We need a benchtop liquid handling workstation for the small assay labs that still fill 96-well plates by hand and lose a technician's afternoon to it. It should fill or sample all 96 wells at once, 10 to 200 µl, within 2% at 100 µl, with every tip within 0.5 mm of its well's centre. It has to work unattended: fetch and drop its own tips, and move plates and tip boxes of up to 0.5 kg around the deck. Used tip boxes go in a waste bag on the right. I want room for at least eight plates besides the tip box in use, and any place to any other in 1.2 s or less, not counting lifting and lowering.

Plates are the ANSI/SLAS standard, 127.76 x 85.48 mm with wells at 9 mm. Tips are the usual 200 µl robot tips, collar 6.4 to 7.2 mm outside, in a standard-footprint box 62 mm high. The labs' benches are 900 mm deep, we get 1.1 m of width including the bag, and there's a shelf 1.2 m above the bench. Keep it under 100 kg. They have 230 V, and we may draw 600 W; compressed air at 6 to 7 bar is on the wall. Everything gets wiped with 70% ethanol. It must meet IEC 61010-1. Opening the front has to stop all powered motion, and a power cut must never drop anything onto the samples.

We'll build about 200 a year, and I need the build cost at or below €12,000. We're an instrument workshop, good at precise metal parts and assembly, with two fitters per machine. Tooling money covers eight moulds at most, so don't give every part its own.

The designer's answer:

**What 96 wells at once asks for**

Forces set the layout more than weights do. I assume 8 N to seat a tip and 10 N to strip it; both are to be tested. Seating 96 tips takes 96 × 8 = 768 N, while the largest payload weighs 5 N. I estimate 10 kg for the head with its slide, 6 kg for the tower and 11 kg for the arm.

Twelve places fit as three columns at 144 mm and four rows at 100 mm. The head needs 300 mm of travel front to back. Sideways, the gripper sits 109 mm right of the head, so the arm gets 490 mm and the gripper still reaches the left column.

**Three choices that fix the layout**

| Question | Taken | Rejected | Why |
|---|---|---|---|
| Holding the arm | One round shaft at the rear, a roller on the front frame | Cantilever from the rear beam | Tower, head and payload are 162 N, up to 520 mm ahead of the shaft: 84 N m. A cantilever needs a second precision rail and milled seat. The roller takes 162 × 520/712 = 118 N of it on a plain steel strip, which serves the cost aim. |
| Seating tips | Four rods hook the tip carrier, two air cylinders pull it up | Pressing down with the lift axis | The lift gives 640 N at its peak, under the 768 N needed, and would load arm and frame. With rods the force stays inside the head. |
| Dropping tips | A stepped stripper plate, two rows at a time | A flat plate | 24 tips take 240 N, if they come loose within their 0.8 mm step (to be tested); 96 take 960 N. The piston drive is rated at 360 N. |

**Frame and arm**

The rear beam is a hollow extrusion, 108 x 78 mm plus a cable ledge. With the whole 27 kg at mid-span it sags about 0.006 mm (265 N × 586³ / (48 × 69,000 × 2.5 million)). In steel the same section would weigh some 10 kg more, so the 100 kg limit favours aluminium.

A 20 mm supported shaft carries two open ball bushes, 100 mm apart. A keeper under the header's lip stops the nose from lifting; it has 0.5 mm of gap.

**The axes**

| Axis | Drive | Rated force | Need |
|---|---|---|---|
| X | 1.9 N m stepper, 2:1 belt, 15 mm radius pinion on a rack | 76 N | 27.5 kg at 2.2 m/s²: 61 N, before friction |
| Y | 1.2 N m stepper, toothed belt | 40 N | 16.5 kg at 2.2 m/s²: 36 N, before friction |
| Z | 1.2 N m stepper, 10 mm lead ball screw | 215 N | 10.5 kg: 103 N |
| Pistons | 0.42 N m stepper, 2:1, four 1.5 mm lead screws | 360 N | 240 N, plus seals and springs: about 315 N, estimated |
| Tip clamp | Two 32 mm cylinders | 830 N at 6 bar | 768 N, before friction |
| Gripper lift | Bought servo slide | 30 N | about 11 N |

For the four steppers, rated force is a third of the holding torque, through the gearing and less its losses. The lift's brake sits on the screw itself, so a broken belt can't drop the head. It holds 0.6 × 2π / 0.010 = 377 N against 103 N. The head's overhang puts under 100 N on a pair of lift carriages rated at 2.84 kN each.

**96 pistons in one head**

A 3.03 mm piston displaces 7.2 mm² × 35 mm = 252 µl. That leaves air to blow out a 200 µl tip. One encoder line is 0.75 mm / 1,000 × 7.2 = 0.005 µl. Each piston passes an O-ring squeezed by 11%, and floats 0.13 mm each way to find that ring. Ten millimetres more of downward stroke work the stripper.

Four screws near the plate's edges keep it level. Each hangs in a preloaded bearing pair in the top plate. Its lower bearing slides in the cylinder block, with 0.5 mm free underneath, so the length isn't held twice.

**Materials and processes at 200 a year**

| Pieces | Material | Process | What it asks of the shape |
|---|---|---|---|
| Side rails, uprights, posts | Aluminium 6061-T6 | Laser-cut plate | Flat outlines; dowel holes reamed with the mating piece |
| Beam, spine, header, labware supports | Aluminium 6063-T6 | Extruded, sawn | Constant section; seats milled on beam and spine |
| Head blocks, slide, mast, crown, nests | Aluminium 6061-T6 | Milled | Worked from two sides; edge holes take further set-ups |
| Arm and tower covers | Aluminium 5052-H32 | Laser-cut, most of them bent | 1.5 mm sheet |
| Rear wall, back and beam covers | Steel DC01 | Laser-cut, some bent | 1.5 mm sheet |
| Deck plates | Stainless 304 | Laser-cut | Pin holes reamed |
| Pistons | Stainless 304 | Cold-headed, ground | 19,200 a year; plain shank and head |
| Nozzles, head posts, clamp rods | Stainless 303 | Turned | Round, stepped |
| Cheeks, their trims, end caps, nose cap | ABS | Moulded | Draft; six moulds |
| Fascia | ABS | Extruded | One section throughout |
| Shield handle, small trims, button bezel | PA12 | Sintered | No tool |
| Shield; tracks and catches | Polycarbonate; acetal | Routed; milled | Flat pane in plain grooves |

Motors, rails, screws, belts, gripper, valve and supply are bought. One axis board serves in both arm and tower. Nine supports come from one extrusion, cut to two heights.

**Power, air and moving leads**

A 600 W supply feeds a 10 A motor rail and a 2 A logic rail at 24 V. Two relays in series feed the motor rail. Each has its own reed switch at the pane, one on the right and one on the left, and its own timer on the main board; the stop button acts on both. When a switch or the button opens, the controller brakes all axes at once. The timers open the relays 0.3 s later, which cuts the motors, applies the lift brake and vents the clamp. Lift and gripper lock themselves, so a held plate stays held.

Cable and air tube roll in one conduit behind the beam, cross to the tower in an upright chain, and reach the head by a hanging loop.

**Building and servicing**

The order is base, electronics bay, deck, beam, front frame, arm, tower, head, covers. The head is built aside in clean conditions, screwed to its slide, and hung with it on the lift's rail carriages. Once its leads and air tubes are unplugged, it comes off with four screws, and it relocates on a round and a diamond pin. Motor slots, a sliding idler and two eccentric rollers tighten the belts.

**Check against the brief**

- Width, depth, height: met. About 930 mm with the waste bracket, about 843 mm with the front pane fully up (812 mm with it shut), and about 1,045 mm at the chain with the tower fully back.
- Under 100 kg: 90 kg estimated without the guards named below; to be tested on a scale with them. Their panes leave 1 kg for frame and door, so a miss is likely: weight must come off first, say from the 8 kg stainless deck plate.
- Eight plates besides the tip box: met, nine. The tip carrier covers part of the place in front of it, which must stay free. Between filled rows the jaws may open to 96 mm at most, or a finger meets the next plate.
- Plates, tips and tip box: met for the footprints; seating, sealing and stripping the tips are to be tested.
- 0.5 kg payload: met on force. The lift has 30 N for 11 N, and two pads at 40 N need a friction of only 5 / (2 × 40) = 0.06.
- 1.2 s between places: 0.9 s calculated (300 mm at 0.4 m/s, plus 0.18 s for speeding up and slowing down), or 1.0 s when the gripper follows the head from right to left column (397 mm at 0.5 m/s, plus 0.23 s); to be tested.
- 10 to 200 µl: met on stroke. 2% at 100 µl: to be tested.
- Tip within 0.5 mm: missed on play alone, and to be tested once mended. A plate at the standard's lower limit (0.25 mm under size) can shift 0.48 mm diagonally in its nest, and the support's pins 0.1 mm in the deck: 0.58 mm. The nests need a spring that pushes plates into one corner, and the pins a closer fit. The rack has 0.13 mm of backlash, so places are approached from one side. Each 0.01 mm of difference between the bushes shows as 0.05 mm at the front row.
- Boxes into the bag: to be tested. Held at its middle, a box at full right travel would still overlap the deck's side by 4 mm and could catch. The controller therefore has the gripper take used boxes 15 mm left of their middle, which carries them past the bracket's flange and screw heads too (11 mm needed): the box's near side is then 343 + 15 − 64 = 294 mm from the deck's middle, and the heads end at 290 mm. Whether the pads hold boxes level there is part of the test.
- 230 V, 600 W: met; the fuses limit the 24 V side to 288 W.
- Air at 6 to 7 bar: likely missed at 6 bar, and to be tested. There the clamp pulls 830 N against the assumed 768 N, before friction. The usual tenth lost in the cylinders leaves 747 N, so they need a larger bore, and its room on the top plate has to be worked out.
- Front opening stops powered motion: the circuit cuts the power; how soon the axes stand still is to be tested. One stuck contact would defeat a single reed switch, so each relay has its own pane switch, and the controller refuses to start when the two disagree. X and Y have no brake and would coast if the power went at once, so each relay's timer opens it 0.3 s late and the drivers brake both axes first (0.5 m/s at 2.2 m/s²: 0.23 s). In a power cut, or if a driver fails, they still coast, at worst to their buffers.
- Power cut drops nothing: met for head and gripper. The clamp vents, so tip retention is to be tested.
- IEC 61010-1: missed, and to be tested once guarded. The sides and the top are open, and a hand there trips nothing; this is the main weak spot. Fixed clear guards must close them, with a door at the bag that is switched like the pane, and stay within the 170 mm of width, 155 mm of height and 10 kg to spare. Their weight must be checked first: some 2.5 m² of 3 mm polycarbonate takes 9 kg, before frame and door. Their shape has to be worked out too, as the tower reaches 107 mm past the left side rail at full left travel and the chain moves above it.
- Ethanol: stainless and anodised surfaces suit it; paint, polycarbonate and ABS are to be tested.
- Eight moulds: met, six. Six extrusion dies come on top and are not costed. The cheeks keep sharp inside corners, and their trims thin edges, which the toolmaker must review.
- Two fitters, 200 a year: assembly time not costed.
- €12,000: not costed; parts, tools and assembly hours must be priced before release. The single shaft, shared support profile, common board and few moulds serve it.

The model that follows doesn't have the guards yet, nor the nest springs, closer-fitting pins and larger cylinders. The guards keep hands safe and hold up its release.

design.py (build123d, millimetres) builds the pieces and their assembly, and ends with product, the parts list, where each made piece names the folder of its shop programs. Its other words: bodies: what moves as one, the first standing still; joins: how the copies of a body hold; joints: a tree, each at 0 in the pose drawn; stops: copies that meet at the end of a range; loops: pins that close a linkage; couples: gears, screws, belts and cables; followers: pushed along until they touch; springs: their two ends; cables: drawn only; order: each copy with the way it comes from, and how far; show: about six seconds of the product at work; yearly: how many are made in a year; spec: the ratings, loads, sizes and flows of such a product; drives: what moves each axis; tools: tool points with their payload; tolerances: datums, sizes and fits that matter, by piece. Part 1 of 6:

FILE: design.py
"""Benchtop liquid handling workstation: small deck, gantry arm, 96-channel head with tip clamp and plate gripper.

Pieces are drawn about the origin of their link (frame, arm, tower and head); heights count from the bench.
"""
import math
from functools import cache

from build123d import *


CUT = Mode.SUBTRACT
LEFT, RIGHT, FRONT, BACK, DOWN, UP = (-1, 0, 0), (1, 0, 0), (0, -1, 0), (0, 1, 0), (0, 0, -1), (0, 0, 1)
SIDES = (-1, 1)
SHEET = 1.5  # covers; bent at a radius of one thickness
LEAD_IN = 0.5  # chamfer of bores and shaft ends
PLAY, PILOT_PLAY = 0.05, 0.02  # of rods in their guides, and of spigots in their seats
PRESS, BEARING_PRESS, BUSH_PRESS = 0.02, 0.01, 0.03  # interference of dowels, ball bearings and bronze bushes
CABLE_WAY, GROMMET_WALL, GROMMET_PRESS = 16, 1.5, 0.2
GROMMET_HOLE, LARGE_GROMMET_HOLE, SMALL_GROMMET_HOLE = 22, 35, 14  # each lets its leads' plugs pass
CABLE_D, CONDUIT_D, P_CLIP_T, P_CLIP_W = 8, 15, 2, 9
CABLE_CLIP, CONDUIT_CLIP = (CABLE_D, 3, 8.5), (CONDUIT_D, 4, 13.5)  # bore, screw, and reach from the screw
BELT_TAKE_UP = 2  # of a motor in its slots, each way

# ---- Base and deck
SIDE_X, BASE_Z = (271, 283), (26, 111)  # side rails
SIDE_NOSE_Y, SIDE_NOSE_Z, SIDE_STEP_Y, BAY_FLOOR = -290, (38, 108), 266, 70
BAR_Y, BAR_T, BAR_H = (-223, 20, 221), 25, 80  # cross bars
LEAD_WAY, SWITCH_WAY, SWITCH_WAY_D, WALL_WAY_Z = (-120, 60), (-262, 74), 10, 92  # ways for the stop button's and the shield switches' leads
FOOT_X, FOOT_D, FOOT_H, FOOT_STUD, FOOT_TOP = 244, 36, 12, 10, 52
DECK_HALF, DECK_Y, DECK_TOP, STRIP_Y = 282, (-235, 229), 115, (229.5, 266)
COLUMN_PITCH, PIN_PITCH, ROW_PITCH, FIRST_ROW, ROWS, DECK_HOLE = 144, 52, 50, -155, 7, 5.2
SUPPORT_L, SUPPORT_W, SUPPORT_WALL, TALL_H, LOW_H = 132, 90, 2.5, 66, 39
NEST_L, NEST_W, NEST_T, NEST_CLIP = 128.2, 85.9, 4, 6  # takes an ANSI/SLAS microplate of 127.76 x 85.48
NEST_RIM, CLIP_L, NEST_LEAD_IN = 3.5, 12, 1
LOW_PLACE = (-COLUMN_PITCH, FIRST_ROW)
TALL_PLACES = [(i * COLUMN_PITCH, FIRST_ROW + 2 * k * ROW_PITCH) for i, rows in ((-1, (1, 2)), (0, (0, 1)), (1, (0, 1, 2, 3))) for k in rows]
WASTE_X, WASTE_Y, WASTE_Z, WASTE_T = 530, (-212, -120), (8, 76), 4
CARRIER_AT, CARRIER_HALF, CARRIER_T, CARRIER_BAR = (0, FIRST_ROW + (ROWS - 1) * ROW_PITCH), (76, 62), 8, 50  # holds the tip box
HOOK_T, HOOK_ROOM, HOOK_LIP, HOOK_REACH, HOOK_WEB, HOOK_SLOT, HOOK_SLOT_PAST = 11.8, (171, 180), 4, (5, 8), 7, 6, 0.5

# ---- Rear frame and electronics bay
UPRIGHT_X, UPRIGHT_Y, UPRIGHT_TOP = (283, 303), (272, 404), 400
BAY_Y = sum(UPRIGHT_Y) / 2
WINDOW_HALF, WINDOWS_Z, WINDOW_R = 51, ((74, 165), (189, 370)), 18
TRIM_W, TRIM_H = 11, 28
SURROUND_Y, SURROUND_Z, SURROUND_HALF, SURROUND_R, SURROUND_W = (268, 272), (116, 398), 304, 25, 36
WALL_HALF, WALL_TOP = 281, 377
CHASSIS_Y, CHASSIS_TOP = (274, 402), 396
SUPPLY_X, SUPPLY_SIZE, SUPPLY_HOLES = 120, (225, 124, 41), (75, 25)
MAIN_BOARD_X, MAIN_BOARD, AXIS_BOARD, BOARD_T, BOARD_INSET, STANDOFF_H = -130, (130, 90), (100, 100), 1.6, 5, 8
MAIN_SOCKETS = dict(supply=(56, -8), arm=(50, 28), stop=(-28, -37), shield=(-14, -37), air=(0, -37), fan=(40, -37), host=(-57, 0))
AXIS_SOCKETS = dict(feed=(25, 39), onward=(-25, 39), first=(-22, -39), second=(20, -39))
INLET_Z, INLET_CUT, INLET_EARS = 120, (27.5, 47.5), 20  # IEC C14
SOCKET_Z, REGULATOR_Z, AIR_HOLE = 222, 305, (BAY_Y + 30, 358)
EARTH_AT, EARTH_TAG_T, EARTH_WASHER = (-240, 300), 0.8, (4.3, 8, 0.5)
FAN_Z, FAN_S, FAN_T, FAN_HOLES = 280, 80, 25, 71.5

# ---- Rear beam and X axis
BEAM_HALF, BEAM_Y, BEAM_Z, LEDGE_Y, LEDGE_H = 331, (280, 388), (400, 478), 408, 12
BEAM_WALL, BEAM_FLOOR, BEAM_DECK = 6, 8, 10
BEAM_RIB, APRON_LIP = 2, 264  # the rib between rack and rail is high so much; the apron's lip roofs the bay
TROUGH_Y, LEDGE_WAY_X, LEDGE_WAY_W, LEDGE_WAY_Y = 398, 262, 24, 389  # the conduit's way, clear of the supply
BEAM_PORTS = [(y, z) for y in (288, 380) for z in (430, 455)]
COVER_Z, COVER_LIP, HOOD_Y, HOOD_TOP, TROUGH_TOP = (429, 549), 11, 356, 560, 556
END_T, END_TOP, CAP_X, CAP_Y, CAP_Z, CAP_R, CAP_WALL = 5, 558, (331.3, 349), (274, 414), (396, 566), 12, 2.5
HOOD_BLOCK, HOOD_BLOCK_Y, HOME_FLAG_AT = (12, 24), 372, (314.5, 522)
SHAFT_Y, SHAFT_Z, SHAFT_D, SHAFT_HALF, SHAFT_BASE = 360, 505, 20, 325, (45, 5)
BUSH_X, BUSH_SIZE, BUSH_TOP, BUSH_HOLES = (-40, 60), (50, 48, 39), 528, (17.5, 17.5)  # SBR20UU
MODULE, PINION_TEETH, PINION_AT, PINION_Z, PINION_HUB = 1, 30, (-52, 306), (479.5, 491.5), (20, 11)
PINION_R, PINION_BACKLASH = MODULE * PINION_TEETH / 2, 0.05
RACK_HALF, RACK_W, RACK_H, RACK_BACKLASH, RACK_PITCH_Y = 320, 15, 12, 0.08, PINION_AT[1] + PINION_R
BUFFER_D, BUFFER_H, TOP_BUFFER_H, BUFFER_STUD = 15, 15, 20, (4, 10)  # stud: thread and length
X_BUFFER_D, X_BUFFER_H, X_BUFFER_STUD = 20, 10, (6, 18)

# ---- Front frame
POST_X = (283, 295)
POST_OUTLINE = [(-242, 36, 3), (-242, 112, 20), (-280, 150, 40), (-345, 482, 10), (-335, 497, 10), (-335, 525, 10), (-353, 556, 5), (-392, 556, 3),
                (-391.5, 470, 800), (-381, 330, 1000), (-361, 190, 500), (-342, 96, 80), (-323, 60, 50), (-292, 36, 5)]
CHEEK_X, CHEEK_WALL, CHEEK_DRAFT, TRIM_T, TRIM_LIP, GLUE = 283.5, 3, 0.02, 4, 1.5, 0.05
# Rows of a cheek: height, front face y, facet from x to (x, y), step behind it, rim (x, y), land of the rim, rear edge y
CHEEK_ROWS = [(28, -287, 391, 394, -281, 1, 397, -278, 8, -236), (45, -314, 381, 393, -286, 1, 397, -283, 8, -236), (60, -329, 371, 392, -291, 1, 396, -288, 8, -236),
              (80, -341, 357, 387, -300, 2, 395, -295, 9, -236), (105, -350, 343, 376, -314, 3, 394, -307, 9, -236), (150, -360, 324, 359, -334, 5, 394, -323, 9, -252),
              (190, -367, 313, 351, -344, 5, 393, -332, 9, -275), (260, -377, 303, 342, -357, 5, 391, -343, 9, -294), (330, -386, 303, 340, -366, 5, 388, -352, 9, -308),
              (400, -392, 310, 341, -373, 5, 385, -359, 9, -320), (470, -396, 321, 347, -379, 4, 381, -367, 9, -327), (535, -397, 334, 356, -382, 3, 378, -374, 8, -333),
              (575, -397, 344, 363, -383, 2, 377, -379, 7, -361), (595, -397, 348, 367, -384, 1, 376, -381, 6, -372), (616, -397, 353, 371, -384, 1, 376, -382, 6, -373)]
CHEEK_Z, CHEEK_SECTIONS = (30, 614), 30
FASCIA_TOP, FASCIA_CURVE, FASCIA_WALL = 120, ((-347, 97), (-329, 60), (-290, 30)), 3
FASCIA_PORTS = ((-331, 90), (-300, 111))
ARC_HALF, ARC_END_Z, ARC_Z, ARC_PROUD = 188, 57, (74, 83), 3
BUTTON_Y, BUTTON_Z, BEZEL_D, BEZEL_L = -336, 55, 30, 34
BEZEL_SWELL = [(0, 15, 13), (7, 26, 18), (19, 33, 20.5), (41, 34, 21)]  # depth behind the face, half width, half height
HEADER_Z, HEADER_REAR, HEADER_LIP, HEADER_PORTS = (497, 548), -334, (-322, 6), ((-346, 507), (-353, 532))
BROW_Y, BROW_Z, BROW_PORTS = -398, (508, 614), ((-385, 517), (-386, 545))
TRACK_Y, TRACK_W, TRACK_T = -352, 14, 1
LEAN, PANE_T, PANE_HALF, PANE_L, PANE_FOOT = 11, 5, 278.5, 395, -292
GUIDE_X, GUIDE_V, GUIDE_W, GROOVE, GROOVE_X = (274, 283), (-8, 16), (6, 338), 5.6, 279
CATCH_X, CATCH_L, PLUNGER_X, KNOB_AT, KNOB_D, KNOB_L = 263, 40, 270, (267, 24), 12, 12
CATCH_W = GUIDE_W[1] + CATCH_L / 2
PLUNGER_W = (CATCH_W - 12, CATCH_W + 12)
HANDLE_W, HANDLE_HALF, HANDLE_D, HANDLE_OFF, HANDLE_POST = 30, 120, 14, 28, (90, 12)
SHIELD_TRAVEL = GUIDE_W[1] - KNOB_AT[1] - KNOB_D / 2

# ---- Arm
ARM_X, ARM_HALF = -4, 88
SADDLE_X, NECK_Y, SADDLE_FOOT, PLATE_Z = (-65, 87), (292, 352), 12, (578, 590)
BOX_Y, BOX_TOP, TONGUE_Y = (282, 408), 840, 212
VENT, VENT_PITCH, FRONT_VENTS, BACK_VENTS = (120, 4), 10, (762, 11), (625, 5)  # height of the middle, and count
SPINE_HALF, SPINE_Y, SPINE_Z, SPINE_WALL, SPINE_RIB = 52, (-330, 280), (590, 630), 5, (30, 10)
Y_RAIL_X, Y_RAIL_Y, Y_BLOCK_Y = 38, (-265, 215), 31.5
Y_OVERTRAVEL, Y_SHOULDER = 5, (4.5, 1.5)  # past the outer nests; width and height of the ribs that the rails lie against
Y_RANGE = (FIRST_ROW - Y_OVERTRAVEL, FIRST_ROW + (ROWS - 1) * ROW_PITCH + Y_OVERTRAVEL)
X_MOTOR_AT, X_MOTOR_Z, Y_MOTOR_AT, Y_MOTOR_Z, IDLER_Y = (PINION_AT[0], 372.8), 614, (0, 314), 658, -304
X_PULLEY_Z, Y_PULLEY_Z = 611.7, 655.2  # ends of the hubs
MOUNT_HALF, MOUNT_FOOT, MOUNT_EARS, MOUNT_MOUTH = (31, 28), 8, (-5, 326), (16, 20)  # of the X motor
NOSE_HALF, NOSE_Y, NOSE_Z, NOSE_FOOT = 55, (-346, -330), (551, 650), (-18, 40)  # the foot leaves the left X buffer its stroke
KEEPER_X, KEEPER_Y, KEEPER_Z, KEEPER_GAP = (12, 40), (-320, -310), (532, 564), 0.5
ROLLER_D, ROLLER_W, ROLLER_STUD, ROLLER_SHANK, ROLLER_NUT_ROOM = 19, 11, (8, 20), 10, 11  # track roller KR19
ROLLER_Z = HEADER_Z[1] + TRACK_T + ROLLER_D / 2
TENSIONER_HALF, TENSIONER_Y, TENSIONER_Z, IDLER_L, IDLER_PLAY = (22, 44), (-326, -290), (638, 658), 15, 0.2
NOSE_CAP_Y, NOSE_CAP_Z, NOSE_CAP_LEAN, NOSE_CAP_WALL, NOSE_CAP_DRAFT = (-370, -272), (594, 684), 8, 2.5, 0.011
PILLAR_L, NOSE_PILLAR_AT, BELT_WAY_HALF = 30, (-338, 638), 16
ARM_BOARD_Z, CABLE_SLOT_X, CABLE_SLOT_Y, SENSOR_HOLE, ARM_EXIT = 780, (18, 62), 389, (50, 320), (314, 676)

# ---- Cable chain
CHAIN_X, CHAIN_PITCH, CHAIN_W, CHAIN_H, CHAIN_FOOT = 115, 30.5, 30, 28, 18
CHAIN_REAR, CHAIN_BEND, CHAIN_FRONT, CHAIN_FRONT_Y = 6, 8, 4, -40  # links in the rear leg, the arch and the front leg
SHELF_T, SHELF_X, SHELF_Y, SHELF_DROP = 4, (99, 134), (201, 288, 340), 48

# ---- Tower and Z axis
HEAD_Y = 100
TOWER_X, TOWER_Y, TOWER_Z = (-134, 95), (-62, 66), (686, 927.5)
SKIRT_X, SKIRT_FRONT, SKIRT_Z, SKIRT_NOTCH = -124, -64, (608, 684), ((-86, 56), 647)
DUCT_X, DUCT_Y, DUCT_Z, DUCT_FLANGE, DUCT_HOLE = (TOWER_X[1], 142), (-62, 42), (670, 800), 18, (-44.5, 740)  # the rear face leaves the Y buffer its stroke
CARRIAGE_Z, MAST_X, MAST_HALF, MAST_Z, MAST_SLOT = (658, 670), (56, 66), 42, (600, 880), (8, (676, 872))
MAST_LAND, MAST_REBATE = 1, 1  # the rails lie against the land, and the rebate stands on the carriage
CROWN_X, CROWN_Y, CROWN_TOP, COLUMNS, COLUMN_D = -104, -56, 896, ((-92, -44), (-92, 20)), 16
Z_RAIL_Y, Z_RAIL_Z, Z_BLOCK_Z, Z_RANGE = 22, (605, 880), (655, 740), (-30, 120)
SCREW_X, SCREW_D, SCREW_LEAD, NUT_Z, YOKE_H, Z_BUFFER_AT = 30, 12, 10, 715, 25, (36, 33)
Z_MOTOR_X, Z_MOTOR_Z, Z_PULLEY_Z, COVER_POSTS = -45, 890, 895, [(x, y) for x in (-66, 48) for y in (-46, 50)]
TOWER_BOARD_AT, LOOP_HOLE, HANGER_Y, HANGER_T, EAR_Y = (-70, 735), (-74, -14), (-45, 39), 12, -47
CLAMP_X, CLAMP_HALF, CLAMP_Z, CLAMP_STEP, RETAINER = (5, 8, 18), 24, (634, 658), 647, (40, 2)
SLIDE_X, SLIDE_THIN, SLIDE_HALF, SLIDE_FOOT, SLIDE_STEP, SLIDE_TOP = (79, 99), 91, 39, 241, 484, 758
RIB_X, RIB_Y, RIB_Z = (68, 75), (15, 29), (456, 636)  # the slide's ribs run between and beside the rails

# ---- Head
HEAD_HALF, BLOCK_Z, TOP_Z = (79, 57), (221, 257), (354, 381)
WELL_PITCH, WELLS = 9, (12, 8)  # ANSI/SLAS 96-well grid
PISTON_D, PISTON_L, PISTON_HEAD, PISTON_FLOAT, BORE_D = 3.03, 61, (4.5, 2), (0.5, 0.02), 3.3
SEAL_D, SEAL_DEPTH, SEAL_MOUTH, SEAL_BORE, SEAL_CORD, SEAL_DOWEL_PLAY = 5.7, 1.6, 0.3, 3, 1.5, 1
NOZZLE_D, NOZZLE_IN, NOZZLE_L, NOZZLE_ROOM, NOZZLE_TIP, NOZZLE_SHOULDER, CHANNEL_PRESS = 5, 8, 16, 13.5, 1.2, 5.7, 0.03
SEAL_PLATE, PISTON_Z, PISTON_KEEPER_T, DOSE, EJECT = (55, 37, 4), (271, 279), 3, 35, 10
LEAD_AT, LEAD_D, LEAD, JOURNAL_D, LEAD_Z, LEAD_WEB = (30, 45), 8, 1.5, 5, (252, 397), (365, 369)
LEAD_PRESS, LEAD_ROOT_D, LEAD_FLOAT = 0.005, 6.2, 0.5  # the lower bearing's fit on its k5 journal, its shoulder, and the room under its outer ring
HEAD_POST_AT, HEAD_POST_D, HEAD_POST_IN, HEAD_POST_THREAD, PUSH_AT, PUSH_D, SPRING_FLOOR = (54, 49), 10, 3, 13.5, (62, 22.5), 5, 238
PUSH_HEAD, SPRING_D, SPRING_WIRE, SPRING_FREE = (8.5, 3), 7.4, 0.7, 36
STRIPPER, STRIPPER_STEPS, STRIPPER_HOLE, TIP_SEAT = (68, 42), (6, 5.2, 4.4, 3.6), 5.9, 6.5  # steps: from the middle rows outward
ROD_AT, ROD_D, ROD_Z, LOADER_Z, CLAMP_STROKE, ROD_BUSH = (70, 47), 8, (192, 487), (324, 332), 20, (12, 12)
CYLINDER_X, CYLINDER_S, CYLINDER_L, CYLINDER_HOLES, RAM_D = 55, 47, 64, 16.25, 12
P_MOTOR_Z, P_PULLEY_Z = 375, 381.5
P_IDLER_AT, P_IDLER_D, P_IDLER_H, P_IDLER_THROW = (21, 18.5), 14, 19.5, 1.5
LIFT_X, LIFT_HALF, LIFT_RANGE, LIFT_Y, LIFT_Z = (99, 110.5), 20, (-60, 25), (-53, -21), (380, 456)
GRIPPER_X, GRIPPER_HALF, GRIPPER_Z, JAW_Y, JAW_RANGE = (111, 135), 54, (337, 379), (40, 48), (-7, 5)
GRIP_PINION_D = 8
FINGER_X, FINGER_Z, FINGER_T, FINGER_HEAD, JAW_X, PAD_H, PAD_T = (100, 118), (193, 335), 6, (272, 303), (104, 132), 20, 3
VALVE_X, VALVE_Y, VALVE_Z, VALVE_PORTS = LIFT_X, (21, 54), (380, 482), (417, 431, 445)
FLAG_X, FLAG_Z, FLAG_T, SENSOR = (4, 26), (243, 284), 3, (8, 8, 26)

# ---- Bought units
NEMA23 = dict(side=56.4, holes=47.14, pilot=38.1, shaft=8, reach=21)
NEMA17 = dict(side=42.3, holes=31, pilot=22, shaft=5, reach=29)
CLIP_8, CLIP_6 = (8, 16, 1), (6, 12, 0.7)  # E-clips: groove, outside, thickness
X_MOTOR_L, MOTOR_L, P_MOTOR_L, ENCODER_D, ENCODER_L, FLANGE_T, SHAFT_FLAT = 76, 56, 38, 46, 14, 5, 0.5
HTD = dict(pitch=3, land=0.38, tooth=1.2, back=0.85, width=9, face=10.3, flange=1.2, hub=7.5)
GT2 = dict(pitch=2, land=0.25, tooth=0.7, back=0.4, width=6, face=7, flange=1, hub=7)
SMALL_TEETH, LARGE_TEETH, SMALL_HUB, LARGE_HUB = 20, 40, 18, 20
RAIL15 = dict(w=15, h=15, pitch=60, hole=4.5, head=7.5, sink=5.3, top=28, gap=4.3, block_w=34, block_l=61.4, along=26, across=26, thread=4, deep=5)
RAIL12 = dict(w=12, h=8, pitch=25, hole=3.5, head=6, sink=4.5, top=13, gap=3, block_w=27, block_l=34.7, along=15, across=20, thread=3, deep=3.5)
BEARING_6800, BEARING_708, BEARING_706, BEARING_688, BEARING_685 = (10, 19, 5), (8, 22, 7), (6, 17, 6), (8, 16, 5), (5, 11, 5)  # bore, outside, width
RACE = {BEARING_6800: 12.9, BEARING_708: 15.2, BEARING_706: 10.6, BEARING_688: 10.6, BEARING_685: 6.9}  # outsides of the inner rings
BALL_NUT = dict(body=24, flange=40, flats=30, t=10, holes=11.3)
LEAD_NUT = dict(body=11, length=23, flange=24, flats=14, t=3, holes=9)
BRAKE_D, BRAKE_L, BRAKE_PCD, BRAKE_BORE, LOCK_NUT_H, LEAD_LOCK_H = 48, 14, 42, 10, 6.5, 5
THREAD_PITCH = {2.9: 1.3, 3: 0.5, 3.5: 1.3, 4: 0.7, 4.2: 1.4, 5: 0.8, 6: 1, 8: 1.25, 10: 1.5}
CLEARANCE = {2.9: 3.4, 3: 3.4, 3.5: 4, 4: 4.5, 4.2: 4.8, 5: 5.5, 6: 6.6}
COUNTERBORE = {3: 6.5, 3.5: 8, 4: 8, 5: 9.5, 6: 11}
CAP_HEAD, BUTTON_HEAD, PAN_HEAD = {3: 5.5, 4: 7, 5: 8.5, 6: 10}, {3: 5.7, 4: 7.6, 5: 9.5, 6: 10.5}, {2.9: 5.5, 3.5: 6.6, 4.2: 8}
KEY = {2.9: 2, 3: 2, 3.5: 2.5, 4: 2.5, 4.2: 3, 5: 3, 6: 4}

# ---- Places that follow from the sizes
ARM, TOWER = Pos(ARM_X, 0, 0), Pos(ARM_X, HEAD_Y, 0)
SHIELD = Location((0, PANE_FOOT, FASCIA_TOP + PANE_T / 2 * math.sin(math.radians(LEAN))), (LEAN, 0, 0))
HALF_TURN, FLIP = Rot(0, 0, 180), Rot(180, 0, 0)
X_ENDS = (X_BUFFER_H - BEAM_HALF - SADDLE_X[0], BEAM_HALF - X_BUFFER_H - SADDLE_X[1])
OUT_OF_PANE = [0, math.cos(math.radians(LEAN)), math.sin(math.radians(LEAN))]
BEFORE_PANE = [-v for v in OUT_OF_PANE]
CHANNELS = [((i - (WELLS[0] - 1) / 2) * WELL_PITCH, (k - (WELLS[1] - 1) / 2) * WELL_PITCH) for i in range(WELLS[0]) for k in range(WELLS[1])]
Y_BUFFERS = [(21.5, y + side * (Y_BLOCK_Y + RAIL15["block_l"] / 2 + BUFFER_D / 2)) for y, side in zip(Y_RANGE, SIDES)]
X_BUFFER_AT = (329, 546)
BRAKE_SEAT = MAST_Z[1] - BRAKE_L - 2
LEAD_SHOULDER, LEAD_LOCK_Z = LEAD_WEB[0] - BEARING_706[2], LEAD_WEB[1] + BEARING_706[2]
CARRIER_TOP = DECK_TOP + CARRIER_T
BELT_FROM_HUB = HTD["hub"] + HTD["flange"] + HTD["face"] / 2
Y_BELT_Z = Y_PULLEY_Z - BELT_FROM_HUB
Z_SCREW_PULLEY_Z = Z_PULLEY_Z + 2 * BELT_FROM_HUB
P_PULLEY_L = GT2["hub"] + GT2["face"] + 2 * GT2["flange"]
SPRING_L = PISTON_Z[0] - PUSH_HEAD[1] - SPRING_FLOOR
CHAIN_RISE = DUCT_Z[1] + CHAIN_FOOT


def corners(x, y, at=(0, 0)):
    return [(at[0] + i * x, at[1] + k * y) for k in SIDES for i in SIDES]


def span(middle, size):
    return middle - size / 2, middle + size / 2


def both(half):
    return -half, half


def circle_of(count, diameter, at=(0, 0)):
    return [(at[0] + diameter / 2 * math.cos(2 * math.pi * k / count), at[1] + diameter / 2 * math.sin(2 * math.pi * k / count)) for k in range(count)]


def pitch_radius(teeth, belt):
    return teeth * belt["pitch"] / (2 * math.pi)


def rail_holes(length, rail):
    count = int((length - 10) // rail["pitch"]) + 1
    return [(k - (count - 1) / 2) * rail["pitch"] for k in range(count)]


def pane_y(z, behind=0):
    """Where a plane that lies so far behind the shield's middle is, at a height."""
    return PANE_FOOT + behind / math.cos(math.radians(LEAN)) - (z - FASCIA_TOP) * math.tan(math.radians(LEAN))


def chain_pins():
    """Each link's first pin (y, z) and its lean toward the front, from the arm's shelf over the arch to the tower."""
    step = 180 / CHAIN_BEND
    leans = [0] * CHAIN_REAR + [step * (k + 0.5) for k in range(CHAIN_BEND)] + [180] * CHAIN_FRONT
    y, z, pins = HEAD_Y + CHAIN_FRONT_Y, CHAIN_RISE, []
    for lean in reversed(leans):
        y, z = y + CHAIN_PITCH * math.sin(math.radians(lean)), z - CHAIN_PITCH * math.cos(math.radians(lean))
        pins.insert(0, (y, z, lean))
    return pins


CHAIN_PINS = chain_pins()
CHAIN_REAR_Y, SHELF_TOP = CHAIN_PINS[0][0], CHAIN_PINS[0][1] - CHAIN_FOOT
MAIN_BOARD_HOLES = corners(MAIN_BOARD[0] / 2 - BOARD_INSET, MAIN_BOARD[1] / 2 - BOARD_INSET, (MAIN_BOARD_X, BAY_Y))
ARM_BOARD_HOLES = corners(AXIS_BOARD[0] / 2 - BOARD_INSET, AXIS_BOARD[1] / 2 - BOARD_INSET, (0, ARM_BOARD_Z))
TOWER_BOARD_HOLES = corners(AXIS_BOARD[0] / 2 - BOARD_INSET, AXIS_BOARD[1] / 2 - BOARD_INSET, TOWER_BOARD_AT)
P_IDLERS = [(side * P_IDLER_AT[0], side * P_IDLER_AT[1]) for side in SIDES]
BETWEEN_CHANNELS = [(4 * i * WELL_PITCH, 2 * k * WELL_PITCH) for i in (-1, 0, 1) for k in SIDES]


# ---- Fasteners: each set is named once; the pieces take their holes from it, and the assembly its copies
# Set screws, and all screws in metal on the arm, the tower and the head, go in with medium threadlocker.

def facing(at, way):
    """The place of a screw or tool whose shank points along way."""
    return Plane(origin=at, z_dir=-Vector(way)).location


class Screws:
    """Like fasteners: kind, diameter, length, the way the shanks point, and where the heads bear. mirrored: on the left too."""
    sets = []
    STANDARD = {"Cap screw": "ISO4762 M", "Button screw": "ISO7380 M", "Countersunk screw": "ISO10642 M", "Set screw": "ISO4026 M", "Tapping screw": "TAPPING ", "Dowel": "ISO2338 ",
                "Diamond pin": "", "Spring pin": "", "Thumb screw": ""}

    def __init__(self, kind, d, length, way, seats, body="frame", mirrored=False, within=None):
        self.kind, self.d, self.length, self.body = kind, d, length, body
        self.name, self.bought = f"{kind} {d}x{length}", f"{self.STANDARD[kind]}{d}x{length}"
        self.local = [facing(seat, way) for seat in seats]
        if mirrored:
            self.local += [facing((-x, y, z), (-way[0], way[1], way[2])) for x, y, z in seats]
        self.places = [within * place for place in self.local] if within else self.local
        first = sum(len(other.places) for other in self.sets if other.name == self.name)
        self.copies = [f"{self.name}-{first + k + 1}" for k in range(len(self.places))]
        self.sets.append(self)


CAP, BUTTON, SUNK, SET, TAPPING, DOWEL, DIAMOND_PIN, SPRING_PIN, THUMB = Screws.STANDARD
WALL_IN = SIDE_X[1] - SHEET

BAR_SCREWS = Screws(BUTTON, 6, 25, LEFT, [(SIDE_X[1], y, z) for y in BAR_Y for z in (43, 93)], mirrored=True)
DECK_SCREWS = Screws(SUNK, 4, 12, DOWN, [(x, y, DECK_TOP) for x in (-200, 0, 200) for y in BAR_Y])
STRIP_SCREWS = Screws(SUNK, 3, 10, DOWN, [(sum(SIDE_X) / 2, y, DECK_TOP) for y in (238, 254)], mirrored=True)
WASTE_SCREWS = Screws(BUTTON, 5, 12, LEFT, [(SIDE_X[1] + WASTE_T, WASTE_Y[0] + 20, z) for z in (38, 64)])
UPRIGHT_SCREWS = Screws(CAP, 6, 25, RIGHT, [(SIDE_X[0], BAY_Y + k * 48, 46) for k in (-1, 0, 1)], mirrored=True)
UPRIGHT_DOWELS = Screws(DOWEL, 6, 16, RIGHT, [(SIDE_X[1] - 8, BAY_Y + side * 56, 60) for side in SIDES], mirrored=True)
CHASSIS_SCREWS = Screws(BUTTON, 4, 8, RIGHT, [(WALL_IN, BAY_Y + side * 42, z) for side in SIDES for z in (177, 385)], mirrored=True)
SURROUND_SCREWS = Screws(BUTTON, 4, 10, BACK, [(sum(UPRIGHT_X) / 2, SURROUND_Y[0], z) for z in (135, 365)], mirrored=True)
BACK_SCREWS = Screws(BUTTON, 4, 8, FRONT, [(sum(UPRIGHT_X) / 2, UPRIGHT_Y[1] + SHEET, z) for z in (135, 365)], mirrored=True)
WALL_SCREWS = Screws(BUTTON, 4, 6, BACK, [(x, SURROUND_Y[0] - SHEET, z) for x, z in ((274, 130), (-274, 130), (-274, 368))])
WALL_THUMB_SCREW = Screws(THUMB, 4, 8, BACK, [(265, SURROUND_Y[0] - SHEET, 368)])
SUPPLY_SCREWS = Screws(BUTTON, 4, 6, UP, [(x, y, BAY_FLOOR) for x, y in corners(*SUPPLY_HOLES, (SUPPLY_X, BAY_Y))])
MAIN_BOARD_SCREWS = Screws(BUTTON, 3, 6, DOWN, [(x, y, BAY_FLOOR + STANDOFF_H + BOARD_T) for x, y in MAIN_BOARD_HOLES])
EARTH_SCREW = Screws(BUTTON, 4, 6, DOWN, [(*EARTH_AT, BAY_FLOOR + SHEET + EARTH_TAG_T + EARTH_WASHER[2])])
INLET_SCREWS = Screws(BUTTON, 3, 6, RIGHT, [(-SIDE_X[1] - 3, BAY_Y + side * INLET_EARS, INLET_Z) for side in SIDES])
REGULATOR_SCREWS = Screws(BUTTON, 4, 8, LEFT, [(-WALL_IN, BAY_Y + side * 12, REGULATOR_Z) for side in SIDES])
FAN_SCREWS = Screws(TAPPING, 4.2, 13, LEFT, [(SIDE_X[1], y, z) for y, z in corners(FAN_HOLES / 2, FAN_HOLES / 2, (BAY_Y, FAN_Z))])
BEAM_SCREWS = Screws(CAP, 6, 20, DOWN, [(sum(UPRIGHT_X) / 2, BAY_Y + side * 20, BEAM_Z[0] + BEAM_FLOOR) for side in SIDES], mirrored=True)
BEAM_DOWELS = Screws(DOWEL, 6, 16, DOWN, [(sum(UPRIGHT_X) / 2, BAY_Y, BEAM_Z[0] + 6)], mirrored=True)
SHAFT_SCREWS = Screws(CAP, 5, 12, DOWN, [(150 * k, SHAFT_Y + side * 15, BEAM_Z[1] + SHAFT_BASE[1]) for k in range(-2, 3) for side in SIDES])
RACK_SCREWS = Screws(CAP, 4, 20, DOWN, [(135 * k, RACK_PITCH_Y + 8, BEAM_Z[1] + RACK_H) for k in range(-2, 3)])
END_SCREWS = Screws(BUTTON, 6, 16, LEFT, [(BEAM_HALF + END_T, y, z) for y, z in BEAM_PORTS], mirrored=True)
END_CAP_SCREWS = Screws(TAPPING, 2.9, 13, RIGHT, [(BEAM_HALF, sum(CAP_Y) / 2 + side * 30, 530) for side in SIDES], mirrored=True)
COVER_SCREWS = Screws(BUTTON, 4, 8, BACK, [(x, BEAM_Y[0] - SHEET, 473) for x in (-319, 75, 319)])
APRON_SCREWS = Screws(BUTTON, 4, 8, BACK, [(x, BEAM_Y[0] - SHEET, 417) for x in (-319, 75, 319)])
HOOD_SCREWS = Screws(BUTTON, 4, 8, FRONT, [(x, BEAM_Y[1] + SHEET, 473) for x in (-319, 75, 319)])
HOOD_TOP_SCREWS = Screws(BUTTON, 4, 8, DOWN, [(BEAM_HALF - HOOD_BLOCK[0] / 2, HOOD_BLOCK_Y, HOOD_TOP)], mirrored=True)
HOOD_BLOCK_SCREWS = Screws(BUTTON, 3, 12, LEFT, [(BEAM_HALF + END_T, HOOD_BLOCK_Y + side * 7, HOOD_TOP - SHEET - HOOD_BLOCK[0] / 2) for side in SIDES], mirrored=True)
TROUGH_SCREWS = Screws(BUTTON, 4, 8, FRONT, [(x, LEDGE_Y + SHEET, BEAM_Z[0] + LEDGE_H / 2) for x in (-310, -105, 105, 310)])
TROUGH_CLIP_SCREW = Screws(BUTTON, 4, 8, FRONT, [(0, BEAM_Y[1] + P_CLIP_T, 442)])
POST_SCREWS = Screws(CAP, 6, 20, RIGHT, [(SIDE_X[0], y, z) for y in (-252, -278) for z in (56, 92)], mirrored=True)
POST_DOWELS = Screws(DOWEL, 6, 16, RIGHT, [(SIDE_X[1] - 8, -265, z) for z in (47, 100)], mirrored=True)
POST_BLANKS = Screws(BUTTON, 4, 8, RIGHT, [(POST_X[0], -333.5, 221)], mirrored=True)  # blanks close the holes for accessories
HEADER_BLANKS = Screws(BUTTON, 3, 6, BEFORE_PANE, [(side * 170, pane_y(570, 9), 570) for side in SIDES])
HEADER_SCREWS = Screws(BUTTON, 6, 25, LEFT, [(POST_X[1], y, z) for y, z in HEADER_PORTS], mirrored=True)
BROW_SCREWS = Screws(CAP, 4, 20, LEFT, [(POST_X[1], y, z) for y, z in BROW_PORTS], mirrored=True)
FASCIA_SCREWS = Screws(TAPPING, 4.2, 25, LEFT, [(POST_X[1], y, z) for y, z in FASCIA_PORTS], mirrored=True)
CHEEK_SCREWS = Screws(TAPPING, 3.5, 45, RIGHT, [(GUIDE_X[0] + 3, 9.5, sum(GUIDE_W) / 2 + k * 132) for k in (-1, 0, 1)], mirrored=True, within=SHIELD)
CATCH_SCREWS = Screws(CAP, 3, 30, RIGHT, [(CATCH_X, 9, CATCH_W + side * 12) for side in SIDES], mirrored=True, within=SHIELD)
KNOB_SCREWS = Screws(BUTTON, 3, 10, FRONT, [(KNOB_AT[0], PANE_T / 2, KNOB_AT[1])], "shield", mirrored=True, within=SHIELD)
HANDLE_SCREWS = Screws(TAPPING, 4.2, 25, FRONT, [(HANDLE_POST[0], PANE_T / 2, HANDLE_W)], "shield", mirrored=True, within=SHIELD)
SUPPORTS = [(LOW_PLACE, LOW_H), *((place, TALL_H) for place in TALL_PLACES)]
NEST_SCREWS = Screws(SUNK, 4, 12, DOWN, [(x + side * PIN_PITCH, y, DECK_TOP + h + NEST_T) for (x, y), h in SUPPORTS for side in SIDES])
SUPPORT_PINS = Screws(DOWEL, 5, 12, UP, [(x + side * PIN_PITCH, y, BASE_Z[1]) for (x, y), _ in SUPPORTS for side in SIDES])
CARRIER = Pos(*CARRIER_AT, 0)
CARRIER_PINS = Screws(DOWEL, 5, 28, DOWN, [(side * PIN_PITCH, 0, CARRIER_TOP) for side in SIDES], within=CARRIER)  # they stay in the deck while the clamp lifts it
HOOK_SCREWS = Screws(SUNK, 4, 20, UP, [(x, y, DECK_TOP) for x, y in corners(ROD_AT[0], 30)], within=CARRIER)

SADDLE_SCREWS = Screws(CAP, 6, 20, DOWN, [(x, y, BUSH_TOP + SADDLE_FOOT) for at in BUSH_X for x, y in corners(*BUSH_HOLES, (at, SHAFT_Y))], "arm")
PLATE_SCREWS = Screws(SUNK, 6, 25, DOWN, [(x, y, PLATE_Z[1]) for x, y in ((72, 303), (72, 329), (-32, 303), (-52, 331))], "arm")
PLATE_DOWELS = Screws(DOWEL, 5, 16, DOWN, [(x, 314, PLATE_Z[0] + 8) for x in (-10, 40)], "arm")
SPINE_SCREWS = Screws(CAP, 6, 20, UP, [(39, y, PLATE_Z[0]) for y in (226, 266)], "arm", mirrored=True)
SPINE_DOWELS = Screws(DOWEL, 5, 16, DOWN, [(39, 246, PLATE_Z[1] + 6)], "arm", mirrored=True)
SPINE_BLANKS = Screws(BUTTON, 4, 6, LEFT, [(SPINE_HALF, -143, 614)], "arm", mirrored=True)
X_MOTOR_SCREWS = Screws(CAP, 5, 16, DOWN, [(x, y, X_MOTOR_Z + FLANGE_T) for x, y in corners(NEMA23["holes"] / 2, NEMA23["holes"] / 2, X_MOTOR_AT)], "arm")
MOUNT_SCREWS = Screws(CAP, 5, 16, DOWN, [(x, y, PLATE_Z[1] + MOUNT_FOOT) for x, y in ((-12, 358), (-12, 390), (-77.5, 334))], "arm")
Y_MOTOR_SCREWS = Screws(CAP, 5, 80, DOWN, [(x, y, Y_MOTOR_Z + FLANGE_T) for x, y in corners(NEMA23["holes"] / 2, NEMA23["holes"] / 2, Y_MOTOR_AT)], "arm")
Y_RAIL_SCREWS = Screws(CAP, 4, 16, DOWN, [(Y_RAIL_X, sum(Y_RAIL_Y) / 2 + y, SPINE_Z[1] + RAIL15["h"] - RAIL15["sink"]) for y in rail_holes(Y_RAIL_Y[1] - Y_RAIL_Y[0], RAIL15)], "arm", mirrored=True)
NOSE_SCREWS = Screws(CAP, 5, 25, BACK, [(40, NOSE_Y[0], z) for z in (SPINE_Z[0] + 5, SPINE_Z[1] - 5)], "arm", mirrored=True)
TENSIONER_SCREWS = Screws(CAP, 4, 16, DOWN, [(36, -306, TENSIONER_Z[0])], "arm", mirrored=True)
KEEPER_SCREWS = Screws(CAP, 4, 30, FRONT, [(sum(KEEPER_X) / 2 + side * 7, KEEPER_Y[1], KEEPER_Z[1] - 6) for side in SIDES], "arm")
JACK_SCREW = Screws(CAP, 4, 25, BACK, [(0, NOSE_Y[0], 641)], "arm")
IDLER_PIN = Screws(DOWEL, 5, 28, DOWN, [(0, IDLER_Y, TENSIONER_Z[1])], "arm")
NOSE_CAP_SCREWS = Screws(BUTTON, 4, 8, LEFT, [(NOSE_HALF + PILLAR_L + NOSE_CAP_WALL + 0.03, *NOSE_PILLAR_AT)], "arm", mirrored=True)
BOX_SCREWS = Screws(BUTTON, 3, 8, LEFT, [(ARM_HALF, y, sum(PLATE_Z) / 2) for y in (292, 380)], "arm", mirrored=True)
BOX_BACK_SCREWS = Screws(BUTTON, 3, 8, FRONT, [(x, BOX_Y[1], sum(PLATE_Z) / 2) for x in (-52, 0, 74)], "arm")
BOX_TOP_SCREWS = Screws(BUTTON, 3, 6, DOWN, [(68, BOX_Y[1] - 12, BOX_TOP)], "arm", mirrored=True)
ARM_BOARD_SCREWS = Screws(BUTTON, 3, 6, BACK, [(x, BOX_Y[1] - STANDOFF_H - BOARD_T, z) for x, z in ARM_BOARD_HOLES], "arm")
SHELF_SCREWS = Screws(BUTTON, 4, 8, LEFT, [(ARM_HALF + SHELF_T, y, SHELF_TOP - 32) for y in (298, 330)], "arm")
SHELF_END_SCREWS = Screws(BUTTON, 3, 6, DOWN, [(CHAIN_X + side * 8, CHAIN_REAR_Y + 22, SHELF_TOP + 3) for side in SIDES], "arm")
ARM_CLIP_SCREW = Screws(BUTTON, 4, 8, FRONT, [(52, CABLE_SLOT_Y + P_CLIP_T, sum(PLATE_Z) / 2)], "arm")
X_SENSOR_SCREW = Screws(CAP, 3, 16, UP, [(SADDLE_X[1] - SENSOR[2] / 2, 324, BUSH_TOP - SENSOR[0])], "arm")
Y_SENSOR_SCREW = Screws(CAP, 3, 12, DOWN, [(-16, 193, SPINE_Z[1] + SENSOR[0])], "arm")

CARRIAGE_SCREWS = Screws(CAP, 4, 16, DOWN, [(x, y, CARRIAGE_Z[1]) for at in corners(Y_RAIL_X, Y_BLOCK_Y) for x, y in corners(RAIL15["across"] / 2, RAIL15["along"] / 2, at)], "tower")
CLAMP_SCREWS = Screws(CAP, 4, 20, DOWN, [(14, side * 19, CARRIAGE_Z[1]) for side in SIDES], "tower")
CLAMP_JAW_SCREWS = Screws(CAP, 3, 10, RIGHT, [(CLAMP_X[0], side * 9, 652) for side in SIDES], "tower")
HANGER_SCREWS = Screws(CAP, 4, 20, DOWN, [(SKIRT_X + SHEET + HANGER_T / 2, y, CARRIAGE_Z[1]) for y in (-25, 5)], "tower")
SKIRT_SCREWS = Screws(BUTTON, 3, 8, RIGHT, [(SKIRT_X, y, SKIRT_Z[0] + 7) for y in (-38, 32)], "tower")
EAR_SCREW = Screws(BUTTON, 3, 8, LEFT, [(TOWER_X[1], EAR_Y - 8, sum(CARRIAGE_Z) / 2)], "tower")
TOWER_CLIP_SCREW = Screws(BUTTON, 3, 8, LEFT, [(SKIRT_X + SHEET + HANGER_T + P_CLIP_T, LOOP_HOLE[1] + CABLE_CLIP[2], SKIRT_Z[0] + 7)], "tower")
MAST_SCREWS = Screws(CAP, 5, 16, LEFT, [(MAST_X[1] - 5.5, k * 32, sum(CARRIAGE_Z) / 2) for k in (-1, 0, 1)], "tower")
MAST_DOWEL = Screws(DOWEL, 4, 16, LEFT, [(MAST_X[1] - 1, 10, sum(CARRIAGE_Z) / 2)], "tower")
CROWN_SCREWS = Screws(CAP, 5, 25, DOWN, [(sum(MAST_X) / 2, side * 34, CROWN_TOP) for side in SIDES], "tower")
CROWN_DOWELS = Screws(DOWEL, 4, 16, DOWN, [(sum(MAST_X) / 2, side * 20, MAST_Z[1] + 8) for side in SIDES], "tower")
COLUMN_FOOT_SCREWS = Screws(CAP, 6, 25, UP, [(x, y, CARRIAGE_Z[0]) for x, y in COLUMNS], "tower")
COLUMN_TOP_SCREWS = Screws(CAP, 6, 25, DOWN, [(x, y, CROWN_TOP) for x, y in COLUMNS], "tower")
Z_RAIL_SCREWS = Screws(CAP, 3, 10, LEFT, [(MAST_X[1] + RAIL12["h"] - RAIL12["sink"], side * Z_RAIL_Y, sum(Z_RAIL_Z) / 2 + z) for side in SIDES for z in rail_holes(Z_RAIL_Z[1] - Z_RAIL_Z[0], RAIL12)[::2]], "tower")
RETAINER_SCREWS = Screws(BUTTON, 3, 8, DOWN, [(x, y, CROWN_TOP + RETAINER[1]) for x, y in circle_of(3, 32, (SCREW_X, 0))], "tower")
Z_MOTOR_SCREWS = Screws(CAP, 5, 12, DOWN, [(x, y, CROWN_TOP) for x, y in corners(NEMA23["holes"] / 2, NEMA23["holes"] / 2, (Z_MOTOR_X, 0))], "tower")
BRAKE_SCREWS = Screws(BUTTON, 3, 20, UP, [(x, y, MAST_Z[1] - BRAKE_L) for x, y in circle_of(3, BRAKE_PCD, (SCREW_X, 0))], "tower")
Z_SENSOR_SCREW = Screws(CAP, 3, 16, RIGHT, [(MAST_X[0] - SENSOR[0], -34, 845)], "tower")
TOWER_BACK_SCREWS = Screws(BUTTON, 3, 8, FRONT, [(x, TOWER_Y[1], z) for x in (-80, 10) for z in (sum(CARRIAGE_Z) / 2, CROWN_TOP - 8)], "tower")
TOWER_TOP_SCREWS = Screws(BUTTON, 4, 8, DOWN, [(x, y, TOWER_Z[1]) for x, y in COVER_POSTS], "tower")

TOWER_BOARD_SCREWS = Screws(BUTTON, 3, 6, BACK, [(x, TOWER_Y[1] - STANDOFF_H - BOARD_T, z) for x, z in TOWER_BOARD_HOLES], "tower")
DUCT_SCREWS = Screws(BUTTON, 3, 6, RIGHT, [(TOWER_X[1] - SHEET, y, z) for y, z in ((-51, 705), (31, 705), (31, 780))], "tower")
DUCT_END_SCREWS = Screws(BUTTON, 3, 6, DOWN, [(CHAIN_X + side * 8, CHAIN_FRONT_Y + 22, DUCT_Z[1] + 3) for side in SIDES], "tower")

SLIDE_SCREWS = Screws(CAP, 3, 8, LEFT, [(SLIDE_X[0] + 5, y, z) for side in SIDES for at in Z_BLOCK_Z for y, z in corners(RAIL12["across"] / 2, RAIL12["along"] / 2, (side * Z_RAIL_Y, at))], "head")
YOKE_SCREWS = Screws(CAP, 5, 16, LEFT, [(SLIDE_THIN - 5.5, 0, NUT_Z + YOKE_H / 2 + side * 7) for side in SIDES], "head")
BALL_NUT_SCREWS = Screws(CAP, 4, 20, UP, [(x, y, NUT_Z - BALL_NUT["t"]) for x, y in corners(BALL_NUT["holes"], BALL_NUT["holes"], (SCREW_X, 0))], "head")
HEAD_TOP_SCREWS = Screws(CAP, 5, 25, LEFT, [(SLIDE_X[1] - 6, side * 30, sum(TOP_Z) / 2) for side in SIDES], "head")
HEAD_FOOT_SCREWS = Screws(CAP, 5, 25, LEFT, [(SLIDE_X[1] - 6, side * 12, SLIDE_FOOT + 8) for side in SIDES], "head")
HEAD_DOWEL = Screws(DOWEL, 4, 16, LEFT, [(SLIDE_X[0] + 8, 0, SLIDE_FOOT + 8)], "head")
HEAD_DIAMOND = Screws(DIAMOND_PIN, 4, 16, LEFT, [(SLIDE_X[0] + 8, 0, sum(TOP_Z) / 2)], "head")  # relieved toward the dowel
SEAL_SCREWS = Screws(SUNK, 3, 10, DOWN, [(x, y, BLOCK_Z[1] + SEAL_PLATE[2]) for x, y in BETWEEN_CHANNELS], "head")
SEAL_DOWELS = Screws(DOWEL, 3, 10, DOWN, [(side * 5 * WELL_PITCH, 0, BLOCK_Z[1] + SEAL_PLATE[2] - 0.5) for side in SIDES], "head")
POST_FOOT_SCREWS = Screws(CAP, 5, 20, UP, [(x, y, BLOCK_Z[1] - 12) for x, y in corners(*HEAD_POST_AT)], "head")
POST_TOP_SCREWS = Screws(CAP, 5, 30, DOWN, [(x, y, TOP_Z[1] - 5.5) for x, y in corners(*HEAD_POST_AT)], "head")
P_MOTOR_SCREWS = Screws(SUNK, 3, 10, DOWN, [(x, y, TOP_Z[1]) for x, y in corners(NEMA17["holes"] / 2, NEMA17["holes"] / 2)], "head")
P_IDLER_SCREWS = Screws(CAP, 4, 25, DOWN, [(x, y + math.copysign(P_IDLER_THROW, y), TOP_Z[1] + P_IDLER_H) for x, y in P_IDLERS], "head")
CYLINDER_SCREWS = Screws(CAP, 5, 75, DOWN, [(x, y, TOP_Z[1] + CYLINDER_L) for x, y in corners(CYLINDER_HOLES, CYLINDER_HOLES, (CYLINDER_X, 0))], "head", mirrored=True)
LIFT_SCREWS = Screws(CAP, 3, 20, LEFT, [(LIFT_X[1], y, z) for y, z in ((-12, 272), (12, 272), (0, 420), (0, 445))], "head")
GRIPPER_SCREWS = Screws(CAP, 4, 30, LEFT, [(GRIPPER_X[1], side * 15, 352) for side in SIDES], "gripper")
VALVE_SCREWS = Screws(CAP, 3, 20, LEFT, [(VALVE_X[1], VALVE_Y[0] + 7, z) for z in (415, 445)], "head")
FLAG_SCREWS = Screws(BUTTON, 3, 8, BACK, [(x, -HEAD_HALF[1] - FLAG_T, FLAG_Z[0] + 6) for x in (9, 20)], "head")
P_SENSOR_SCREW = Screws(CAP, 3, 12, FRONT, [(FLAG_X[0] + 5, -HEAD_HALF[1] + SENSOR[0], 271)], "head")
PLUG_SCREW = Screws(BUTTON, 3, 8, BACK, [(16, -HEAD_HALF[1] - 2, TOP_Z[0] + 6)], "head")
HEAD_CLIP_SCREW = Screws(BUTTON, 3, 8, BACK, [(-42, -HEAD_HALF[1] - P_CLIP_T, TOP_Z[0] + 5)], "head")
LEAD_NUT_SCREWS = Screws(CAP, 3, 10, DOWN, [(x + side * LEAD_NUT["holes"], y, PISTON_Z[1] + LEAD_NUT["t"]) for x, y in corners(*LEAD_AT) for side in SIDES], "pistons")
PISTON_KEEPER_SCREWS = Screws(SUNK, 3, 10, DOWN, [(x, y, PISTON_Z[1] + PISTON_KEEPER_T) for x, y in BETWEEN_CHANNELS], "pistons")
STRIPPER_SCREWS = Screws(BUTTON, 3, 10, UP, [(x, y, BLOCK_Z[0] - STRIPPER_STEPS[2]) for x, y in corners(*PUSH_AT)], "stripper")
RAM_SCREWS = Screws(BUTTON, 6, 16, UP, [(CYLINDER_X, 0, LOADER_Z[0])], "clamp", mirrored=True)
ROD_SETS = Screws(SET, 3, 4, LEFT, [(ROD_AT[0] + (ROD_D - PLAY) / 2 + 4, side * ROD_AT[1], sum(LOADER_Z) / 2) for side in SIDES], "clamp", mirrored=True)
FINGER_HOLES = corners(10, 6, (sum(JAW_X) / 2, sum(FINGER_HEAD) / 2))
FRONT_FINGER_SCREWS = Screws(BUTTON, 3, 12, BACK, [(x, -JAW_Y[1] - FINGER_T - SHEET, z) for x, z in FINGER_HOLES], "front jaw")
REAR_FINGER_SCREWS = Screws(BUTTON, 3, 12, FRONT, [(x, JAW_Y[1] + FINGER_T + SHEET, z) for x, z in FINGER_HOLES], "rear jaw")


def set_screw(at, z, shaft, body, d=4, length=5, side=RIGHT):
    """A set screw that bears on the flat of a shaft, from one side."""
    return Screws(SET, d, length, tuple(-Vector(side)), [tuple(Vector(*at, z) + Vector(side) * (shaft / 2 - SHAFT_FLAT + length))], body)


PINION_PINS = Screws(SPRING_PIN, 3, 20, LEFT, [(PINION_AT[0] + LARGE_HUB / 2, PINION_AT[1], z) for z in (PINION_Z[1] + PINION_HUB[1] / 2, X_PULLEY_Z - HTD["hub"] / 2)], "x pinion")
X_MOTOR_SET = set_screw(X_MOTOR_AT, X_PULLEY_Z - HTD["hub"] / 2, NEMA23["shaft"], "x rotor")
Y_MOTOR_SET = set_screw(Y_MOTOR_AT, Y_PULLEY_Z - HTD["hub"] / 2, NEMA23["shaft"], "y rotor")
Z_MOTOR_SET = set_screw((Z_MOTOR_X, 0), Z_PULLEY_Z + HTD["hub"] / 2, NEMA23["shaft"], "z rotor")
Z_SCREW_SET = set_screw((SCREW_X, 0), Z_SCREW_PULLEY_Z - HTD["hub"] / 2, BEARING_708[0], "z screw")
P_MOTOR_SET = set_screw((0, 0), P_PULLEY_Z + P_PULLEY_L + GT2["face"] - GT2["hub"] / 2, NEMA17["shaft"], "piston rotor", 3, 4, FRONT)
LEAD_SETS = [set_screw(at, P_PULLEY_Z + (P_PULLEY_L - GT2["hub"] / 2 if at[1] < 0 else GT2["hub"] / 2), JOURNAL_D, f"lead screw {k}", 3, 4, FRONT if at[1] < 0 else BACK)
             for k, at in enumerate(corners(*LEAD_AT), 1)]


# ---- Features that the pieces share

def outline(points):
    """A closed sketch through points (u, v) or (u, v, corner radius)."""
    ends = []
    for k, point in enumerate(points):
        before, at, after = (Vector(*p[:2]) for p in (points[k - 1], point, points[(k + 1) % len(points)]))
        radius = point[2] if len(point) > 2 else 0
        a, b = (before - at).normalized(), (after - at).normalized()
        half = math.acos(max(-1, min(1, a.dot(b)))) / 2
        if radius:
            reach = radius / math.tan(half)
            ends.append((at + a * reach, at + (a + b).normalized() * (radius / math.sin(half) - radius), at + b * reach))
        else:
            ends.append((at, None, at))
    edges = []
    for k, (start, middle, end) in enumerate(ends):
        if (start - ends[k - 1][2]).length > 1e-6:
            edges.append(Edge.make_line(ends[k - 1][2], start))
        if middle:
            edges.append(Edge.make_three_point_arc(start, middle, end))
    return Face(Wire(edges))


def rect(u, v, radius=0):
    return [(u[0], v[0], radius), (u[1], v[0], radius), (u[1], v[1], radius), (u[0], v[1], radius)]


def symmetric(points):
    """An outline from its right half."""
    return [*points, *((-p[0], *p[1:]) for p in reversed(points))]


def pad(axis, reach, sketch, mode=Mode.ADD, draft=0):
    """Extrudes a sketch, or points, along X (drawn in y, z), Y (in x, z) or Z (in x, y) from reach[0] to reach[1]."""
    plane, way = {"X": (Plane.YZ, RIGHT), "Y": (Plane.XZ, BACK), "Z": (Plane.XY, UP)}[axis]
    sketch = outline(sketch) if isinstance(sketch, list) else sketch
    extrude(Pos(Vector(way) * reach[0]) * (plane * sketch), amount=reach[1] - reach[0], dir=way, taper=draft, mode=mode)


def box(x, y, z, mode=Mode.ADD):
    with Locations((sum(x) / 2, sum(y) / 2, sum(z) / 2)):
        Box(abs(x[1] - x[0]), abs(y[1] - y[0]), abs(z[1] - z[0]), mode=mode)


def rounds(axis, reach, d, centres, mode=Mode.ADD):
    """Cylinders along an axis from reach[0] to reach[1], at centres given as for pad."""
    low = min(reach)
    places = [{"X": facing((low, u, v), LEFT), "Y": facing((u, low, v), FRONT), "Z": Pos(u, v, low)}[axis] for u, v in centres]
    with Locations(*places):
        Cylinder(d / 2, max(reach) - low, align=(Align.CENTER, Align.CENTER, Align.MIN), mode=mode)


def holes(axis, reach, d, centres):
    rounds(axis, reach, d, centres, CUT)


def turned(profile):
    """Revolves a half section (radius, z) about Z."""
    revolve(Plane.XZ * outline(profile), Axis.Z)


def sink(places, profile):
    """Cuts a stepped hole, given as a half section, at each place."""
    tool = Solid.revolve(Plane.XZ * outline(profile), 360, Axis.Z)
    with Locations(*places):
        add(tool, mode=CUT)


def sunk_section(d, depth):
    r = CLEARANCE[d] / 2
    return [(0, 0), (1.12 * d, 0), (r, r - 1.12 * d), (r, -depth), (0, -depth)]


def clear(*sets, deep=0):
    """Clearance holes for screws, with their countersinks; deep: with counterbores that far back from the heads' seats."""
    for s in sets:
        r, foot = CLEARANCE[s.d] / 2, -s.length
        mouth = [(0, deep), (COUNTERBORE[s.d] / 2, deep), (COUNTERBORE[s.d] / 2, 0), (r, 0)] if deep else [(0, 0), (r, 0)]
        sink(s.places, sunk_section(s.d, s.length) if s.kind == SUNK else [*mouth, (r, foot), (0, foot)])


def tapped_section(d, depth):
    """A blind thread and the drilled hole under it."""
    pitch = THREAD_PITCH[d]
    return [(0, 0), (d / 2, 0), (d / 2, -depth), ((d - pitch) / 2, -depth), ((d - pitch) / 2, -depth - 2 * pitch), (0, -depth - 2 * pitch)]


def plain_section(d, depth):
    return [(0, 0), (d / 2, 0), (d / 2, -depth), (0, -depth)]


def tap(*sets, through=0):
    """Tapped holes for screws: blind, or running so far past the tips."""
    for s in sets:
        sink(s.places, plain_section(s.d, s.length + through) if through else tapped_section(s.d, s.length + 2 * THREAD_PITCH[s.d]))


def pilot(*sets):
    """Holes in plastic for screws that cut their own thread."""
    for s in sets:
        sink(s.places, plain_section(round(0.77 * s.d, 1), s.length + 1))


def ream(*sets, past=0, behind=0):
    """Dowel holes: tight ones run on past the pins' tips, sliding ones behind their heads."""
    for s in sets:
        r = (s.d - (0 if behind else PRESS)) / 2
        sink(s.places, [(0, behind), (r, behind), (r, -s.length - past), (0, -s.length - past)])


def seat(centres, z, way, d, depth, mouth=LEAD_IN):
    """Seats with a lead-in, entered at height z."""
    sink([facing((x, y, z), way) for x, y in centres], [(0, 0), (d / 2 + mouth, 0), (d / 2, -mouth), (d / 2, -depth), (0, -depth)])


def slots(axis, reach, size, centres, turn=0):
    """Cuts slots of an overall length and a width, at centres given as for pad."""
    with BuildSketch(mode=Mode.PRIVATE) as sketch:
        with Locations(*centres):
            SlotOverall(*size, rotation=turn)
    pad(axis, reach, sketch.sketch, CUT)


def bent(points, t=SHEET):
    """The section of a bent sheet: points run along one face, and the metal lies to their left."""
    at = [Vector(*p) for p in points]
    ways = [(b - a).normalized() for a, b in zip(at, at[1:])]
    lefts = [Vector(-w.Y, w.X) * t for w in ways]
    near, far = [points[0]], [tuple(at[0] + lefts[0])[:2]]
    for k in range(1, len(at) - 1):
        turns_left = ways[k - 1].cross(ways[k]).Z > 0
        near.append((*points[k], 2 * t if turns_left else t))
        far.append((*tuple(at[k] + lefts[k - 1] + lefts[k])[:2], t if turns_left else 2 * t))
    return [*near, points[-1], tuple(at[-1] + lefts[-1])[:2], *reversed(far)]


def hood(x, y, z):
    """A folded cover, open behind and below: front, two sides and a top that lies over the sides."""
    bend = 2 * SHEET
    pad("Z", (z[0], z[1] - bend), bent([(x[0], y[1]), (x[0], y[0]), (x[1], y[0]), (x[1], y[1])]))
    pad("X", (x[0] + bend, x[1] - bend), bent([(y[1], z[1]), (y[0], z[1]), (y[0], z[1] - 3 * bend)]))
    box(x, (y[0] + bend + 1, y[1]), (z[1] - SHEET, z[1]))
    for wall in ((x[0], x[0] + SHEET), (x[1] - SHEET, x[1])):
        box(wall, (y[0] + bend + 1, y[1]), (z[1] - bend, z[1] - SHEET - 0.3))
